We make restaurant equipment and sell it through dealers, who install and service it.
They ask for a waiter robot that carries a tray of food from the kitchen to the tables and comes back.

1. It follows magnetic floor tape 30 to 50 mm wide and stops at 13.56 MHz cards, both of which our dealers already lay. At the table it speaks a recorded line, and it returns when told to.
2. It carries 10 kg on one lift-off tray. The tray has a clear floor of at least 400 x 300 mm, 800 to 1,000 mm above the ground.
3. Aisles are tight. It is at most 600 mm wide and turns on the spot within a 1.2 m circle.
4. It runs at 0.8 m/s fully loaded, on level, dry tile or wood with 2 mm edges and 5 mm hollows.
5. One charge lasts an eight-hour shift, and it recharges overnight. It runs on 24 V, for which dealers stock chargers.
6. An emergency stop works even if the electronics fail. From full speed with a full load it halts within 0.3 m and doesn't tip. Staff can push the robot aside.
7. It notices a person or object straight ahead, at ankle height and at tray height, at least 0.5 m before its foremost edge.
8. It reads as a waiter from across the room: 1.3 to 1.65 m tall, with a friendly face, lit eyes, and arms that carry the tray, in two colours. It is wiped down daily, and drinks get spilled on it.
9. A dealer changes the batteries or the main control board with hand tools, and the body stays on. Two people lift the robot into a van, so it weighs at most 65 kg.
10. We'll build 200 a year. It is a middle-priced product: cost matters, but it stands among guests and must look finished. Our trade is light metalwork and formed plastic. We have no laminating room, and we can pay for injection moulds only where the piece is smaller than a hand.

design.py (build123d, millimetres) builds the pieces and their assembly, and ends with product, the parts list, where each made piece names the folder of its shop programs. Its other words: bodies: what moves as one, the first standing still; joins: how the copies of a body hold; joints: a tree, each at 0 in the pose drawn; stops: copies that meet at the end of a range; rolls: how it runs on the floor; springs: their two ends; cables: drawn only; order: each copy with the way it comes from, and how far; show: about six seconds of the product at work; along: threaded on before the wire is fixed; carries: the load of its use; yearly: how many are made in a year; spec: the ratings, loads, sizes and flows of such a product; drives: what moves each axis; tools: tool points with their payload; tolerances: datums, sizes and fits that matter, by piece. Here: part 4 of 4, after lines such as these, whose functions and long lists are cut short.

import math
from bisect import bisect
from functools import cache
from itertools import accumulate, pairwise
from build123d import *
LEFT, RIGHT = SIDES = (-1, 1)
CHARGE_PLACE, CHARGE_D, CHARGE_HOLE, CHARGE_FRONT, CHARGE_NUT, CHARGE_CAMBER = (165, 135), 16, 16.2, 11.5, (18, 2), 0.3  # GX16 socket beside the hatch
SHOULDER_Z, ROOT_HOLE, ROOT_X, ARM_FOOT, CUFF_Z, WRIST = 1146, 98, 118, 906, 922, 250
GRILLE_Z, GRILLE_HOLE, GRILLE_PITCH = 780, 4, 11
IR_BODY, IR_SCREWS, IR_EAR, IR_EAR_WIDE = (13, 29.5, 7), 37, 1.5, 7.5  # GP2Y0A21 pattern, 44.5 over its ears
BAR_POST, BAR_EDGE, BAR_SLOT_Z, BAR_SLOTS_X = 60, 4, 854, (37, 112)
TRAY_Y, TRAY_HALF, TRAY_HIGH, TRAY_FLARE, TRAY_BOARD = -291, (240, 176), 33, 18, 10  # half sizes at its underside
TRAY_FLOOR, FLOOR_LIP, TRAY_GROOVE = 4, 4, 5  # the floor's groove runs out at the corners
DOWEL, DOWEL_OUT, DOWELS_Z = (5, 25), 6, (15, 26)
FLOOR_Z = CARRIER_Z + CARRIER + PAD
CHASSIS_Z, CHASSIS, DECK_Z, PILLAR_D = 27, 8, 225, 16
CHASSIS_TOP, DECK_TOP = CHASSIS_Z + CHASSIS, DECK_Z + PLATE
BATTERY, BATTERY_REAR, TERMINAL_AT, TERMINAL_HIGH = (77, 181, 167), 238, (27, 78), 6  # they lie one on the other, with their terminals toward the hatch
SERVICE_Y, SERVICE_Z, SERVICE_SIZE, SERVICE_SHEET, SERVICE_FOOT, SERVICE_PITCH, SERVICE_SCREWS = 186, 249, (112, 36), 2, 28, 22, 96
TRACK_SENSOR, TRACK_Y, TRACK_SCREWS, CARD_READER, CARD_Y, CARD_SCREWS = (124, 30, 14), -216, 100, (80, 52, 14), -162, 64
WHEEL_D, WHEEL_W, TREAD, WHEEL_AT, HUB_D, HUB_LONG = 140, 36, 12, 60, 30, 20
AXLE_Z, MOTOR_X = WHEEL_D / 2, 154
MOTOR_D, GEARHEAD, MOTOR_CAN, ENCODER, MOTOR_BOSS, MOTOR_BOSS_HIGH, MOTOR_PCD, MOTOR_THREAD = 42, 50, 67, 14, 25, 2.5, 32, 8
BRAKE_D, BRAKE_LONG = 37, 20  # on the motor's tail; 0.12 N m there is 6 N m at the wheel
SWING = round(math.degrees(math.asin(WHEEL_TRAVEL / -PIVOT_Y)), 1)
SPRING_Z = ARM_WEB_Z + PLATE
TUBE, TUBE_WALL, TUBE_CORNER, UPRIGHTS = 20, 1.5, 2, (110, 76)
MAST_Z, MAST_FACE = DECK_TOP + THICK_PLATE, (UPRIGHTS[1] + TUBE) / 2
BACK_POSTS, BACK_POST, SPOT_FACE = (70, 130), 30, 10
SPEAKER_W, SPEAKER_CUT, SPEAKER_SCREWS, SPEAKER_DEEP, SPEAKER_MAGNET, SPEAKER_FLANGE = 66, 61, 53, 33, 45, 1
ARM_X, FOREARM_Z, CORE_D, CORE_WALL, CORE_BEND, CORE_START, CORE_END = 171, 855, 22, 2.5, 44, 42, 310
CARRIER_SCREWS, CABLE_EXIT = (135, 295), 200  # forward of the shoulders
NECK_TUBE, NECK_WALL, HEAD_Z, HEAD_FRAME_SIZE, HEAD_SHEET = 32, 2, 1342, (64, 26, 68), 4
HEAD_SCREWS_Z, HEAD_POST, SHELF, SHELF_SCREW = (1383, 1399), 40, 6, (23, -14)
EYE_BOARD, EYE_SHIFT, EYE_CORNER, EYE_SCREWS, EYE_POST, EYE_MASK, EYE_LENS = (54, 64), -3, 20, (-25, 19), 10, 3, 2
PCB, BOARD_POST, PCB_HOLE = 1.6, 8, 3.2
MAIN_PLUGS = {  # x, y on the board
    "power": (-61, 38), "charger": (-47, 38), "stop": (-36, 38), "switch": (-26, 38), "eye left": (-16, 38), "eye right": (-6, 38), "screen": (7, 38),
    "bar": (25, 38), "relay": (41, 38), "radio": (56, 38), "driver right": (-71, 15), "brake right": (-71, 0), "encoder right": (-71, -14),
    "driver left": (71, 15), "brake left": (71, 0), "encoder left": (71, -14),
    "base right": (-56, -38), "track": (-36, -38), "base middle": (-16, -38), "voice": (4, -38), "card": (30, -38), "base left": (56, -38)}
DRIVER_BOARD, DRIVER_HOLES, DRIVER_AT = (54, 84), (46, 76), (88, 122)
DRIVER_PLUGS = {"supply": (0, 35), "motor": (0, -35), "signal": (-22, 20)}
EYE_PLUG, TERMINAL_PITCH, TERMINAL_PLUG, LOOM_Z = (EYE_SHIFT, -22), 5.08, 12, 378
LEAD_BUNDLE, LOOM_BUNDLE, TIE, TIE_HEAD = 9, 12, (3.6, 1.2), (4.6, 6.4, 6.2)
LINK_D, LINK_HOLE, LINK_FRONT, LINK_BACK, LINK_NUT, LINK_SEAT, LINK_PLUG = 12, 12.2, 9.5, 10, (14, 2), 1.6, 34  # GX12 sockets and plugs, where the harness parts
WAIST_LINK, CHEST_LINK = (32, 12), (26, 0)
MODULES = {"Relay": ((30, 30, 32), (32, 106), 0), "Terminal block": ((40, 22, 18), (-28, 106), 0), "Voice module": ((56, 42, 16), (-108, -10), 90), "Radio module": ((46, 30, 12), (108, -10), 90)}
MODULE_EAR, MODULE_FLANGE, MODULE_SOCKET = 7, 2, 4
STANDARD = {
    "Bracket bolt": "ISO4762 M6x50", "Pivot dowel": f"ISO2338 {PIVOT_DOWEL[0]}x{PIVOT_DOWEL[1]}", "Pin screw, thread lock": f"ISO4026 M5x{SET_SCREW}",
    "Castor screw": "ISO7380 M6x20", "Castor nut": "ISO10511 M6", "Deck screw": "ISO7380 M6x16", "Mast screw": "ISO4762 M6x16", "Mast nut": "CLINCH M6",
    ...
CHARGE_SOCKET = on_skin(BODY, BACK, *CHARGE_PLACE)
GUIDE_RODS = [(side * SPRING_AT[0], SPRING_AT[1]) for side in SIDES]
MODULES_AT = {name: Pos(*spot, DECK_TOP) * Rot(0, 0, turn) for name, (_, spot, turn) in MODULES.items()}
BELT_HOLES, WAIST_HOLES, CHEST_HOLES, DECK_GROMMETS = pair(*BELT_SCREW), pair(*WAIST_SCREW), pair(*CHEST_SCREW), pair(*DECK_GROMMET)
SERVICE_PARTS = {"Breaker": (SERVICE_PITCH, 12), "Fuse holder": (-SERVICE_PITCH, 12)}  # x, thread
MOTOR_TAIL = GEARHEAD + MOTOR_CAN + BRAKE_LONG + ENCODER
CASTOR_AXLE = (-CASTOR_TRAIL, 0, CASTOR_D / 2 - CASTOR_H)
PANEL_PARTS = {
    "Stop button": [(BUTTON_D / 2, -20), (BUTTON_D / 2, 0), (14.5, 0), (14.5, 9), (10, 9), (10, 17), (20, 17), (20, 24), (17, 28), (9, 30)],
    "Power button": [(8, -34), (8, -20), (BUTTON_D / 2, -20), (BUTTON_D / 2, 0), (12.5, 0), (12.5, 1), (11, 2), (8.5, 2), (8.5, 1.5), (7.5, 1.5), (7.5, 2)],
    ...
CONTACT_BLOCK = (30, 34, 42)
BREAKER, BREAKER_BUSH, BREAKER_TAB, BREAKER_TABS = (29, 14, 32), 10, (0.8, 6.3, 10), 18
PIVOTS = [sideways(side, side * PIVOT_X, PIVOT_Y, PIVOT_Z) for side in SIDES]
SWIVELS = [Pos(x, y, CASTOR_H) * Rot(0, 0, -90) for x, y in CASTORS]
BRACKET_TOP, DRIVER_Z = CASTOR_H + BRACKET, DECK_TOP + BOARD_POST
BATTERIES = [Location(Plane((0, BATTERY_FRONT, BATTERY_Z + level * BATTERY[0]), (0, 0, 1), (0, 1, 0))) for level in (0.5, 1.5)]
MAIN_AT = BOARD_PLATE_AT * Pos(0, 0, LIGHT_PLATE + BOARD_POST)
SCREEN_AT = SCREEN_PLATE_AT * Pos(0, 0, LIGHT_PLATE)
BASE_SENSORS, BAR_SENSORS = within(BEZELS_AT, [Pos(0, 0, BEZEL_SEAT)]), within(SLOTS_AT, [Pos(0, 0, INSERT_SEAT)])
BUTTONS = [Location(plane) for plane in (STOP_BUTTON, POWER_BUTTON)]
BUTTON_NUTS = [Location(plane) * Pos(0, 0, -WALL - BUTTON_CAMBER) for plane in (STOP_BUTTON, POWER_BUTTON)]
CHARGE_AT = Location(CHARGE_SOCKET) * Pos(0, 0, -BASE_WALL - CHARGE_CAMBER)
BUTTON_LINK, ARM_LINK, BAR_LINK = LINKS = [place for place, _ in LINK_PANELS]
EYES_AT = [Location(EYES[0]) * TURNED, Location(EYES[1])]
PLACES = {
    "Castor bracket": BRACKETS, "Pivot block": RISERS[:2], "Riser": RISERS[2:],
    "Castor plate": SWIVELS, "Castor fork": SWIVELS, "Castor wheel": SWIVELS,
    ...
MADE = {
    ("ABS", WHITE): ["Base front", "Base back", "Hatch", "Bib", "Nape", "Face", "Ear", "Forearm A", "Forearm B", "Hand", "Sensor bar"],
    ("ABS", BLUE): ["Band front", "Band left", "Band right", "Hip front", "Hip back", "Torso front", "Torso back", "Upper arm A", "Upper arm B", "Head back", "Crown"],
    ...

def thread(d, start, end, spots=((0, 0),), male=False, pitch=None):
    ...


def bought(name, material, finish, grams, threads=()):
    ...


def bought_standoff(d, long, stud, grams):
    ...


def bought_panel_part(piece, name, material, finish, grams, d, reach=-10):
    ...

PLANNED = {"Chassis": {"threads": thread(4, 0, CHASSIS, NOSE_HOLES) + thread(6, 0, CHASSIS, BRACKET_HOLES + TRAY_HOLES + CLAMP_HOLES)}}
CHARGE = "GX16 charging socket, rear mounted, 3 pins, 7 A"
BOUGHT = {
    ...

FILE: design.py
    "Charge socket": bought(CHARGE, "zinc", "nickel", 12, thread(CHARGE_D, 0, CHARGE_FRONT, male=True, pitch=1)),
    "Charge socket nut": bought(CHARGE, "brass", "nickel", 1.4, thread(CHARGE_D, 0, CHARGE_NUT[1], pitch=1)),
    **bought_panel_part("Fuse holder", "panel fuse holder 5 x 20 with fuse 5 A", "PA6", "black plastic", 8, SERVICE_PARTS["Fuse holder"][1]),
    "Board standoff": bought_standoff(3, BOARD_POST, 6, 1.7), "Eye standoff": bought_standoff(3, EYE_POST, 0, 1.6), "Back standoff": bought_standoff(4, BACK_POST, 8, 10),
    "Head standoff": bought_standoff(4, HEAD_POST, 8, 14), "Bar standoff": bought_standoff(4, BAR_POST, 0, 19),
    "Tray dowel": bought(f"wood dowel {DOWEL[0]} x {DOWEL[1]}, beech, fluted, DIN 68150", "beech", "beech", 0.35),
    "Carrier sleeve": bought("aluminium round spacer M5 x 20, plain, outside 10", "aluminium", "aluminium", 3),
    **{name: {"bought": size} for name, size in STANDARD.items()}}


def some(name, *numbers):
    return [f"{name}-{n}" for n in numbers]


def every(*names):
    return [copy for name in names for copy in some(name, *range(1, len(PLACES.get(name, [0])) + 1))]


def share(k, parts, *names):
    """The k-th of so many equal shares of each piece's copies."""
    return [copy for name in names for n in [len(every(name)) // parts] for copy in every(name)[k * n:(k + 1) * n]]


def joined(kind, *pairs):
    """Joins two pieces' copies in turn; the piece with fewer copies takes several of the other's."""
    lists = [[every(v) if isinstance(v, str) else v for v in pair] for pair in pairs]
    return [[a[k * len(a) // n], b[k * len(b) // n], kind] for a, b in lists for n in [max(len(a), len(b))] for k in range(n)]


def xyz(vector):
    return [round(v, 3) for v in Vector(vector)]


def axis_of(place):
    return Plane(place).z_dir


ABOVE, BELOW, AHEAD, BEHIND = (0, 0, 1), (0, 0, -1), (0, -1, 0), (0, 1, 0)
SIDE_NAMES, CORNERS = ("left", "right"), ("front left", "front right", "rear left", "rear right")


def put(copies, way=None, travel=60):
    return {"put": every(copies) if isinstance(copies, str) else copies} | ({"from": xyz(way), "travel": travel} if way else {})


def along_axes(copies, travel=30, sense=1):
    """Each copy comes in along its own z; those that lie parallel share a step."""
    ways = {}
    for copy in every(copies) if isinstance(copies, str) else copies:
        name, n = copy.rsplit("-", 1)
        ways.setdefault(tuple(xyz(axis_of(PLACES[name][int(n) - 1]) * sense)), []).append(copy)
    return [put(group, way, travel) for way, group in ways.items()]


def unit(name, way, travel, *steps):
    """Built aside, and then put in."""
    return [{"group": name, "steps": list(steps)}, put([f"@{name}"], way, travel)]


def castor_steps(k):
    screws, nuts = share(k, 4, "Castor screw"), share(k, 4, "Castor nut")
    return unit(f"{CORNERS[k]} castor", ABOVE, 120, put(share(k, 4, "Castor bracket")), put(share(k, 4, "Skirt pin"), ABOVE), put(share(k, 4, "Skirt screw"), BELOW),
                put(share(k, 4, "Castor plate", "Castor fork", "Castor wheel"), BELOW), put(screws, BELOW, 22), put(nuts, ABOVE), put(share(k, 4, "Lower pillar"), ABOVE))


def drive_steps(k):
    out, own = Vector(SIDES[k], 0, 0), lambda *names: share(k, 2, *names)
    rings, spacers = list(zip(own("Bearing inner ring"), own("Bearing outer ring"))), own("Inner spacer")
    outward = [own("Bearing housing"), list(rings[0]), spacers[:1], own("Outer spacer"), list(rings[1]), own("Bearing cap"), own("Housing screw, thread lock"), spacers[1:]]
    return unit(f"{SIDE_NAMES[k]} drive", ABOVE, 220, put(f"Swing arm {SIDE_NAMES[k]}"), *along_axes(own("Pivot bush")),
                put(own("Gearhead", "Motor", "Brake", "Encoder", "Motor shaft"), -out, 100), put(own("Axle"), out), put(own("Set screw, thread lock"), ABOVE),
                *[put(copies, out, 100) for copies in outward], put(own("Wheel key"), ABOVE),
                put(own("Wheel centre", "Tyre"), out), put(own("Wheel washer"), out), put(own("Wheel screw, thread lock"), out),
                put(own("Pivot block"), AHEAD), put(own("Pivot pin"), out, 120), put(own("Pin screw, thread lock"), AHEAD), *along_axes(own("Circlip"), 12))


def sensor_steps(cup, sensor, first):
    """Each sensor is screwed into its cup, which is then bonded into the shell from outside."""
    return [step for k, place in enumerate(PLACES[cup]) for out in [axis_of(place)] for step in unit(
        f"{cup.lower()} {k + 1}", out, 40, put(some(cup, k + 1)), put(some(sensor, k + 1), -out), put(share(first + k, 7, "Sensor screw"), -out))]


def arm_steps(k):
    out, own = Vector(SIDES[k], 0, 0), lambda *names: share(k, 2, *names)
    ribs, cradles = own("Arm rib"), own("Forearm rib", "Wrist rib")
    front, back = own("Upper arm B", "Upper arm A")[::-SIDES[k]]
    bushes = [put("Shoulder bush", -out), put("Forearm bush", BELOW)] * (SIDES[k] == RIGHT)
    return [*unit(f"{SIDE_NAMES[k]} arm", out, 220, put(f"Arm core {SIDE_NAMES[k]}"), put(own("Shoulder block"), -out), put(own("Shoulder dowel"), BELOW, 20),
                  put(own("Tray post"), ABOVE), put(own("Core plug"), AHEAD), *bushes,
                  put(ribs[::2], AHEAD), put(ribs[1::2], BEHIND), put(cradles[::2], (-1, 0, 0)), put(cradles[1::2], (1, 0, 0)), put([front], AHEAD, 120), put([back], BEHIND, 120),
                  put(own("Forearm A"), (-1, 0, 0), 100), put(own("Forearm B"), (1, 0, 0), 100), put(own("Hand"), AHEAD, 100)),
            put(own("Shoulder bolt"), ABOVE)]


def eye_steps(k):
    out, own = axis_of(EYES_AT[k]), lambda *names: share(k, 2, *names)
    return [*unit(f"{SIDE_NAMES[k]} eye", ABOVE, 90, put(own("Eye bracket")), put(own("Eye standoff"), out), put(every("Board screw")[12 + 2 * k:][:2], -out),
                  put(own("Eye board"), out), put(own("Eye mask"), out), put(own("Eye screw"), out), put(own("Eye lens"), out)),
            put(own("Eye bracket screw"), ABOVE)]


def bell_steps():
    """Base and hips are bonded into one shell, which is lowered over the bare mast; its leads are plugged in through the hatch."""
    back = unit("back of the base", BEHIND, 320, put("Base back"), *along_axes("Hatch nut"), put("Hatch seal", BEHIND, 200),
                put("Charge socket", -CHARGE_SOCKET.z_dir, 340), put("Charge socket nut", CHARGE_SOCKET.z_dir))
    return unit("bell", ABOVE, 1420, put("Base front"), *unit("skirt rib", BEHIND, 320, put("Skirt rib"), put("Skirt grommet", ABOVE)), put("Seam rib", BEHIND), *back,
                put("Hip front", AHEAD, 160), put("Hip back", BEHIND, 160), put("Belt", ABOVE), put("Band front", AHEAD, 320), put(every("Band left", "Band right"), BEHIND, 320),
                *sensor_steps("Bezel", "Base sensor", 0))


def link_steps(*numbers):
    return [*along_axes(some("Link socket", *numbers), 20, -1), *along_axes(some("Link socket nut", *numbers), 20)]


DECK_SCREWS, BOARD_SCREWS, POSTS = every("Deck screw"), every("Board screw"), every("Board standoff")
ORDER = [
    put("Chassis"), put("Pivot dowel", ABOVE), *drive_steps(0), *drive_steps(1),
    put("Riser", ABOVE), *[step for k in range(4) for step in castor_steps(k)], put("Bracket bolt", ABOVE),
    *unit("battery tray", ABOVE, 200, put("Battery tray"), *along_axes(every("Battery pad")[:-1])), put(share(0, 2, "Battery screw"), ABOVE),
    *unit("floor sensors", ABOVE, 200, put("Nose plate"), put(every("Track sensor", "Card reader"), BELOW), put(every("Nose screw")[2:], ABOVE)), put(every("Nose screw")[:2], ABOVE),
    put("Suspension spring", ABOVE, 130),
    *unit("deck", ABOVE, 180, put("Middle deck"), put("Mast nut", BELOW), put("Guide rod", BELOW), put(DECK_SCREWS[4:6], ABOVE), put(some("Buffer", 1, 2), BELOW), put("Lead grommet", ABOVE),
          put(every(*MODULES), ABOVE), put("Module screw", ABOVE), put(POSTS[:8], ABOVE), put("Driver board", ABOVE), put(BOARD_SCREWS[:8], ABOVE),
          *unit("service panel", ABOVE, 60, put("Service panel"), put("Breaker", AHEAD), put("Breaker nut", BEHIND), put("Fuse holder", BEHIND), put("Fuse holder nut", AHEAD)), put("Panel screw", ABOVE)),
    put(DECK_SCREWS[:4], ABOVE), put(some("Buffer", 3, 4), BELOW, 90), put("Buffer washer", BELOW, 90), put("Guide nut", BELOW, 90), put("Lead tie") | {"in_place": "tied"},
    *unit("mast", ABOVE, 120, put(every("Waist plate", "Chest plate")), put(some("Mast upright", 1, 2), AHEAD), put(some("Mast upright", 3, 4), BEHIND), put("Mast foot", BELOW), put("Shoulder plate", ABOVE),
          put("Neck tube", ABOVE), put("Head frame", ABOVE), put(every("Screen plate", "Board plate"), BEHIND), put("Speaker plate", AHEAD)),
    put("Mast screw", ABOVE), put(POSTS[8:], BEHIND, 20), put("Main board", BEHIND, 20), put(BOARD_SCREWS[8:12], BEHIND),
    put("Loom grommet", ABOVE), *link_steps(1, 2), put("Loom tie") | {"in_place": "tied"}, put("Speaker", AHEAD), put("Speaker screw", AHEAD),
    *bell_steps(), put(some("Rib washer", 1, 2), ABOVE), put(some("Rib screw", 1, 2), ABOVE),
    *[put(some("Battery", n), BEHIND, 240) for n in (1, 2)], *unit("battery clamp", BEHIND, 100, put("Battery clamp"), put(every("Battery pad")[-1:], BELOW, 20)), put(share(1, 2, "Battery screw"), ABOVE),
    put("Hatch", BEHIND, 200), *along_axes("Hatch screw"),
    put(every("Touch screen", "Screen glass"), BEHIND), put("Screen screw", AHEAD, 130), put(every("Back standoff", "Head standoff"), BEHIND), put("Standoff nut", AHEAD, 130),
    *arm_steps(0), *arm_steps(1), put(some("Link plug", 1, 2), ABOVE, 20),
    *unit("chest", AHEAD, 400, put("Torso front"), put("Chest panel", AHEAD, 120), put("Bib", BEHIND, 120), put(every("Waist rib", "Chest rib", "Flank tongue", "Shoulder tongue"), BEHIND, 120)),
    put(some("Rib washer", 3, 4, 5, 6), ABOVE, 30), put(every("Waist screw") + some("Rib screw", 3, 4), ABOVE, 30),
    *unit("back", BEHIND, 160, put("Torso back"), put("Yoke", BEHIND, 120), put("Nape", AHEAD, 120),
          *[step for button, nut, place in zip(("Stop button", "Power button"), ("Stop button contacts", "Power button nut"), BUTTONS) for step in (put(button, axis_of(place)), put(nut, -axis_of(place)))]),
    put(some("Back screw", 1, 2, 3, 4), BEHIND),
    *unit("face", AHEAD, 160, put("Face"), put("Visor mask", AHEAD, 100), put("Visor", AHEAD, 100), put("Jaw tongue", BEHIND),
          *unit("eyes", BEHIND, 130, put("Face shelf"), *eye_steps(0), *eye_steps(1))), put("Shelf screw", ABOVE, 150),
    *unit("back of the head", BEHIND, 160, put("Head back"), *along_axes("Ear")), put(some("Back screw", 5, 6), BEHIND), put("Crown", ABOVE, 90),
    put("Carrier sleeve", ABOVE),
    *unit("carrier", ABOVE, 100, put("Tray carrier"), put("Bar standoff", BELOW), put(share(0, 2, "Bar screw"), ABOVE),
          *unit("sensor bar", BELOW, 80, put("Sensor bar"), *sensor_steps("Slot insert", "Bar sensor", 3), *link_steps(3)), put(share(1, 2, "Bar screw"), BELOW)),
    put("Carrier washer", ABOVE), put(every("Carrier screw, rear", "Carrier screw, front"), ABOVE), *along_axes(some("Link plug", 3)), put("Tray pad", ABOVE),
    *unit("tray", ABOVE, 60, put("Tray floor"), put(some("Tray rail", 1), AHEAD), put(some("Tray rail", 2), BEHIND), *along_axes("Tray dowel"),
          *[put(some("Tray end", k + 1), (side, 0, 0)) for k, side in enumerate(SIDES)], put("Tray foot", BELOW))]

JOINS = [
    *joined("weld", *[(plate, "Mast upright") for plate in ("Mast foot", "Shoulder plate", "Waist plate", "Chest plate")],
            *[(plate, some("Mast upright", 3, 4)) for plate in ("Screen plate", "Board plate")], ("Speaker plate", some("Mast upright", 1, 2)), ("Neck tube", every("Shoulder plate", "Head frame")),
            *[(piece, every("Arm core left", "Arm core right")) for piece in ("Shoulder block", "Tray post", "Core plug")], ("Shoulder dowel", "Shoulder block")),
    *joined("press", ("Pivot bush", every("Swing arm left", "Swing arm right")), ("Pivot dowel", "Chassis"), ("Mast nut", "Middle deck"), (every("Shoulder bush", "Forearm bush"), "Arm core right")),
    *joined("stake", ("Hatch nut", "Base back")),
    *joined("snap", ("Circlip", "Pivot pin"), ("Lead grommet", "Middle deck"), ("Loom grommet", every("Waist plate", "Chest plate")), ("Skirt grommet", "Skirt rib")),
    *joined("glue", ("Base front", every("Base back", "Band front", "Hip front", "Skirt rib", "Seam rib")), ("Base back", every("Band left", "Band right", "Hip back", "Skirt rib", "Seam rib", "Hatch seal")),
            ("Hip front", every("Hip back", "Belt", "Seam rib")), ("Hip back", every("Belt", "Seam rib")), ("Torso front", every("Flank tongue", "Shoulder tongue")), ("Face", "Jaw tongue"),
            ("Bezel", "Base front"), ("Slot insert", "Sensor bar"), ("Chest panel", every("Torso front", "Bib")), ("Yoke", every("Torso back", "Nape")), ("Torso front", every("Waist rib", "Chest rib")),
            ("Face", every("Visor mask", "Crown", "Face shelf")), ("Visor", "Visor mask"), ("Ear", "Head back"), ("Eye lens", "Eye mask"),
            *[(piece, every("Arm core left", "Arm core right")) for piece in ("Arm rib", "Forearm rib", "Wrist rib", "Hand")],
            ("Upper arm A", "Upper arm B"), ("Upper arm A", some("Arm rib", 2, 4, 5, 7)), ("Upper arm B", some("Arm rib", 1, 3, 6, 8)), ("Forearm A", "Forearm B"),
            *[(shell_half, some(rib, n, n + 2)) for n, shell_half in ((1, "Forearm A"), (2, "Forearm B")) for rib in ("Forearm rib", "Wrist rib")],
            ("Guide rod", some("Buffer", 1, 2)), ("Tray pad", "Tray carrier"), ("Tray foot", "Tray floor"), (every("Battery pad")[:-1], "Battery tray"), (every("Battery pad")[-1:], "Battery clamp"),
            ("Tray floor", every("Tray rail", "Tray end")), ("Tray dowel", "Tray end"), ("Tray dowel", some("Tray rail", 1, 2, 1, 2))),
    *joined("rests", ("Tray floor", "Tray pad"))]  # the tray lifts off; its feet keep it from sliding

BODIES, JOINTS, STOPS, SPRINGS = {"frame": every("Chassis")}, [], [], []
for k, (side, name) in enumerate(zip(SIDES, SIDE_NAMES)):
    arm, wheel, swing = f"{name} swing arm", f"{name} wheel", f"{name} suspension"
    BODIES[arm] = every(f"Swing arm {name}") + share(k, 2, "Pivot bush", "Gearhead", "Motor", "Brake", "Encoder", "Bearing housing", "Bearing outer ring", "Outer spacer", "Bearing cap", "Housing screw, thread lock")
    BODIES[wheel] = share(k, 2, "Axle", "Motor shaft", "Set screw, thread lock", "Bearing inner ring", "Inner spacer", "Wheel key", "Wheel centre", "Tyre", "Wheel washer", "Wheel screw, thread lock")
    JOINTS += [{"name": swing, "type": "hinge", "on": "frame", "moves": arm, "at": xyz(PIVOTS[k].position), "axis": [1, 0, 0], "range": [-SWING, SWING]},
               {"name": wheel, "type": "hinge", "on": arm, "moves": wheel, "at": [side * (MOTOR_X + WHEEL_AT), 0, AXLE_Z], "axis": [1, 0, 0]}]
    STOPS += [{"joint": swing, "at": at, "between": [f"Swing arm {name}-1", f"Buffer-{n + k}"]} for at, n in ((SWING, 1), (-SWING, 3))]
    SPRINGS.append({"copy": f"Suspension spring-{k + 1}", "from": [arm, [*GUIDE_RODS[k], SPRING_Z]], "to": ["frame", [*GUIDE_RODS[k], DECK_Z]]})
for k, (place, name) in enumerate(zip(SWIVELS, CORNERS)):
    fork, wheel = f"{name} castor fork", f"{name} castor wheel"
    BODIES |= {fork: some("Castor fork", k + 1), wheel: some("Castor wheel", k + 1)}
    JOINTS += [{"name": f"{name} swivel", "type": "hinge", "on": "frame", "moves": fork, "at": xyz(place.position), "axis": [0, 0, 1]},
               {"name": wheel, "type": "hinge", "on": fork, "moves": wheel, "at": xyz((place * Pos(CASTOR_AXLE)).position), "axis": [1, 0, 0]}]


def cable(d, finish, *points, first="frame"):
    """A cable along straight runs, with a bend at each corner; a fourth number is that bend's radius. Its first end is fast to the body first."""
    corners = [Vector(*tuple(point)[:3]) for point in points]
    ways = [(b - a).normalized() for a, b in pairwise(corners)]
    through = [[first, xyz(corners[0]), xyz(ways[0])]]
    for point, corner, (a, b) in zip(points[1:], corners[1:], pairwise(ways)):
        reach = (*point, 3.2 * d)[3] * math.tan(math.radians(a.get_angle(b)) / 2)
        through += [["frame", xyz(corner - a * reach), xyz(a)], ["frame", xyz(corner + b * reach), xyz(b)]] if reach > 0.5 else []
    return {"d": d, "finish": f"{finish} rubber", "through": [*through, ["frame", xyz(corners[-1]), xyz(ways[-1])]]}


def twin(finish, *points):
    """Two cores side by side."""
    return [cable(1.6, colour, *[Vector(point) + Vector(aside, aside, aside) for point in points]) for colour, aside in ((finish, -0.6), ("black", 0.6))]


def main_plug(name, clear=20, pole=0):
    """Back from a plug of the main board, or from one pole of its screw terminal."""
    x, y = MAIN_PLUGS[name]
    return out_of(MAIN_AT, (x + pole * TERMINAL_PITCH / 2, y, PCB + (TERMINAL_PLUG if pole else 1.2)), -clear)


def driver_plug(side, name, high, pole=0):
    """Down into a plug of a driver board."""
    x, y = DRIVER_PLUGS[name]
    return [(x + side * DRIVER_AT[0] + pole * TERMINAL_PITCH / 2, y + DRIVER_AT[1], z) for z in (high, DRIVER_Z + PCB + 1)]


def socket(name, aside, high):
    """Up from a module's socket."""
    top = MODULES[name][0][2] + MODULE_SOCKET
    return out_of(MODULES_AT[name], (aside, 0, top), DECK_TOP + top - high)


def breaker_tab(side, high, along=0):
    """Up from a flag terminal on a tab of the breaker."""
    x, y = SERVICE_PARTS["Breaker"][0] + side * BREAKER_TABS / 2, SERVICE_Y - SERVICE_SHEET - BREAKER[2] - BREAKER_TAB[2] / 2 + along
    return [(x, y, z) for z in (SERVICE_Z + BREAKER_TAB[1] / 2, high)]


def fuse_tag(along, high):
    radius, end = PANEL_PARTS["Fuse holder"][0]
    return [(SERVICE_PARTS["Fuse holder"][0], SERVICE_Y + end + along, z) for z in (SERVICE_Z + radius, high)]


def terminal(level, side):
    return tuple((BATTERIES[level] * Pos(TERMINAL_AT[0], side * TERMINAL_AT[1], BATTERY[2] + TERMINAL_HIGH + 2)).position)


def out_of(place, at, clear):
    """Away from a part, along its own -z."""
    return [tuple((place * Pos(at) * Pos(0, 0, -out)).position) for out in (0, clear)]


def link_socket(link, clear, aside=0):
    return out_of(link, (aside, 0, -LINK_BACK), clear)


def link_plug(link, clear, aside=0):
    return out_of(link, (aside, 0, LINK_SEAT + LINK_PLUG), -clear)


def into_the_mast(name, lane):
    """From a plug in the main board's upper row, over the board's edge."""
    start = main_plug(name)
    return [*start, (*start[1][:2], LOOM_Z), (*lane, LOOM_Z)]


def up_the_mast(name, top):
    """From the main board to the cable's own lane in the loom, and up it."""
    angle = math.radians(90 * ("bar", "screen", "eye left", "eye right").index(name))
    lane = [(LOOM_BUNDLE / 2 - 2) * way for way in (math.cos(angle), math.sin(angle))]
    return [*into_the_mast(name, lane), (*lane, top)]


def under_the_board(name, x):
    """From a plug in the main board's lower row, forward under the board's edge."""
    start = main_plug(name)
    return [*start, (*start[1][:2], LOW_LANE), (x, MAST_FACE - TUBE, LOW_LANE)]


IR_SOCKET, LOW_LANE = (IR_BODY[0] / 2 + 2.5, 0, -IR_BODY[2]), 250
# Rails. 24 V, 15 A: two 12 V batteries in series, through the breaker and the relay's contact to both driver boards; the return is the terminal block.
#   24 V, 5 A: from the breaker through the fuse to the main board, which the power button switches and the charging socket feeds with 2 A.
#   12 V, 1.5 A and 5 V, 1 A: two step-down converters on the main board.
# Each wheel motor: its driver board, two cores of 1.5 mm2. Each encoder, 5 V: the main board's encoder plug. Each driver: the main board's driver plug.
# Each brake, 24 V 0.17 A: the main board's brake plug. To push the robot by hand, they are lifted from the screen.
# Stop button: in series with the coils of the relay and of both brakes, so that it cuts and brakes both drives; the main board switches the coils' other ends, and reads the button.
# The relay's lead has a third core from the drivers' side of the contact. Through it the main board precharges the drivers, finds a welded contact, and returns to the battery what the motors generate.
# Three base sensors and four bar sensors, 5 V: analogue inputs. Track sensor, card reader, screen and voice module, 12 V, and radio module, 5 V: serial plugs.
# Speaker: the voice module. Eyes, 24 V: two switched outputs.
# The leads of the buttons and of the right arm end in link plugs; the arm's is drawn through its core on the bench, before they are soldered on.
# A sheathed cable holds all the cores of its plug, and is drawn as one; that of the bar runs on from sensor to sensor
CABLES = [
    cable(4, "red", terminal(0, RIGHT), terminal(1, LEFT)),
    cable(4, "red", terminal(1, RIGHT), (78, 246, 196), (66, 176, 280), *breaker_tab(RIGHT, 280)[::-1]),
    cable(4, "red", *breaker_tab(LEFT, 284, -2), *socket("Relay", -10, 284)[::-1]),
    cable(4, "black", terminal(0, LEFT), (-96, 247, 122), (-96, 244, 192), (-66, 176, 280), *socket("Terminal block", -14, 280)[::-1]),
    *[cable(3.4, "red", *socket("Relay", 3.5 * side, 294), *driver_plug(side, "supply", 294, LEFT)) for side in SIDES],
    *[cable(3.4, "black", *socket("Terminal block", 5 * side, 288), *driver_plug(side, "supply", 288, RIGHT)) for side in SIDES],
    cable(3, "red", *breaker_tab(LEFT, 272, 2), *fuse_tag(3, 272)[::-1]),
    cable(3, "red", *fuse_tag(12, 284), (20, 122, 330), *main_plug("power", 24, LEFT)[::-1]),
    cable(3, "black", *socket("Terminal block", 14, 304), (30, 112, 336), *main_plug("power", 18, RIGHT)[::-1]),
    cable(4, "black", *out_of(CHARGE_AT, (0, 0, PANEL_PARTS["Charge socket"][0][1]), 24), (152, 168, 240), (118, 124, 304), *main_plug("charger", 46)[::-1]),
    cable(3, "grey", *main_plug("relay", 36), *socket("Relay", 10, 312)[::-1]),
    cable(3, "grey", *into_the_mast("radio", (-24, 20)), (78, 10, 350), *socket("Radio module", 0, 300)[::-1]),
    cable(3, "grey", *under_the_board("voice", -4), (-24, 4, LOW_LANE + 8), *socket("Voice module", 12, 276)[::-1]),
    cable(3, "black", *socket("Voice module", -8, 290), (0, -22, 420), (0, -22, GRILLE_Z - SPEAKER_MAGNET / 2)),
    *[core for name, eye in zip(SIDE_NAMES, EYES_AT) for core in twin("red", *up_the_mast(f"eye {name}", HEAD_Z + 16), *out_of(eye, (*EYE_PLUG, -PCB - 1.5), 36)[::-1])],
    cable(4, "grey", *up_the_mast("screen", 1000), *out_of(SCREEN_AT, (0, -24, -6), 33)[::-1]),
    cable(4, "black", *up_the_mast("bar", 1010), *link_socket(ARM_LINK, 24)[::-1]),
    cable(4, "black", link_plug(ARM_LINK, 0)[0], (*CHEST_LINK, SHOULDER_Z), (ARM_X, 0, SHOULDER_Z, CORE_BEND), (ARM_X, 0, FOREARM_Z, CORE_BEND), (ARM_X, -CABLE_EXIT, FOREARM_Z + 4),
          (ARM_X, -CABLE_EXIT, 811), *link_plug(BAR_LINK, 32)[::-1]),
    cable(4, "black", *link_socket(BAR_LINK, 26), *out_of(BAR_SENSORS[3], IR_SOCKET, 22)[::-1]),
    *[cable(2.5, "black", *out_of(a, IR_SOCKET, 14), *out_of(b, IR_SOCKET, 14)[::-1]) for a, b in pairwise(BAR_SENSORS)],
    *[cable(3, "grey", *main_plug(f"base {name}"), (side * 76, 76, LOW_LANE + 4), (side * 76, -70, LOW_LANE), (side * 160, -140, 238), *out_of(sensor, IR_SOCKET, 28)[::-1])
      for side, name, sensor in zip(SIDES, SIDE_NAMES, BASE_SENSORS[::2])],
    cable(3, "grey", *under_the_board("base middle", 12), (12, -190, LOW_LANE), *out_of(BASE_SENSORS[1], IR_SOCKET, 26)[::-1]),
    *[cable(3, "grey", *under_the_board(name, x), (x, -10, LOW_LANE), (x, -10, 200), (0, y, 80), (0, y, CHASSIS_TOP + 6)) for name, x, y in (("track", 20, TRACK_Y), ("card", -20, CARD_Y))]]
for side, name, colour, tag in ((LEFT, "stop", "yellow", out_of(BUTTON_NUTS[0], (0, 0, -CONTACT_BLOCK[2]), 12)), (RIGHT, "switch", "red", out_of(BUTTONS[1], (0, 0, PANEL_PARTS["Power button"][0][1]), 12))):
    below, loop = link_socket(BUTTON_LINK, 0, 2 * side)[0], link_plug(BUTTON_LINK, 76, 2 * side)  # the loop lets the back be held aside while its plug is undone
    CABLES += [*twin(colour, *into_the_mast(name, below[:2]), below), *twin(colour, *loop, (*tag[1][:2], loop[1][2]), *tag[::-1])]

for side, name, (x, y) in zip(SIDES, SIDE_NAMES, DECK_GROMMETS):
    can, brake, tail = [side * (MOTOR_X - back) for back in (GEARHEAD + MOTOR_CAN - 5, GEARHEAD + MOTOR_CAN + BRAKE_LONG / 2, MOTOR_TAIL - ENCODER / 2)]
    CABLES += [
        cable(5, "black", (can, 0, AXLE_Z + MOTOR_D / 2), (can, 0, 135), (x - 2 * side, y, 190), (x - 2 * side, y, 276), *driver_plug(side, "motor", 276), first=f"{name} swing arm"),
        *[cable(3, "grey", (at, 0, AXLE_Z + up), (at, 0, 150), (x + 2.2 * side, y + aside, 200), (x + 2.2 * side, y + aside, plug[0][2]), (x + 2.2 * side, *plug[1][1:]), *plug[::-1], first=f"{name} swing arm")
          for unit_name, at, up, aside in (("brake", brake, BRAKE_D / 2, -1.6), ("encoder", tail, 0.45 * MOTOR_D + 4.5, 1.6)) for plug in [main_plug(f"{unit_name} {name}")]],
        cable(3, "grey", *main_plug(f"driver {name}", 30), *driver_plug(side, "signal", 280))]

product = {
    "name": "Restaurant waiter robot with tray, tape-guided",
    "yearly": 200,
    "pieces": {name: {"folder": name.lower().replace(" ", "_"), "material": material, "finish": finish} | PLANNED.get(name, {}) for (material, finish), names in MADE.items() for name in names} | BOUGHT,
    "bodies": BODIES,
    "joins": JOINS,
    "joints": JOINTS,
    "stops": STOPS,
    "springs": SPRINGS,
    "drives": [{"joint": f"{name} wheel", "by": share(k, 2, "Gearhead", "Motor shaft"), "rated": 2.7, "peak": 6, "speed": 660, "brake": True} for k, name in enumerate(SIDE_NAMES)],
    "rolls": {"along": AHEAD, "wheels": [[f"{name} wheel", f"Tyre-{k + 1}"] for k, name in enumerate(SIDE_NAMES)] + [[f"{name} castor wheel", f"Castor wheel-{k + 1}"] for k, name in enumerate(CORNERS)]},
    "tools": [{"on": "Tray floor-1", "at": [0, TRAY_Y, FLOOR_Z + TRAY_FLOOR], "payload_kg": 10}],
    "carries": [{"on": ["Tray floor-1"], "newtons": 100}],
    "tolerances": {"together": [["Chassis", "Pivot block"]]},
    "cables": CABLES,
    "order": ORDER,
    "show": [{"light": True, "seconds": 0.5}, {"move": {"roll": 700}, "seconds": 2}, *[{"move": {f"{name} suspension": lift for name in SIDE_NAMES}, "seconds": 0.3} for lift in (SWING, 0)],
             {"move": {f"{name} swivel": 180 for name in CORNERS}, "seconds": 1}, {"move": {"roll": 0}, "seconds": 2}, {"move": {f"{name} swivel": 360 for name in CORNERS}, "seconds": 1}],
    "spec": {"grams": 50000, "volts": 24, "watts": 48, "run_hours": 8}}
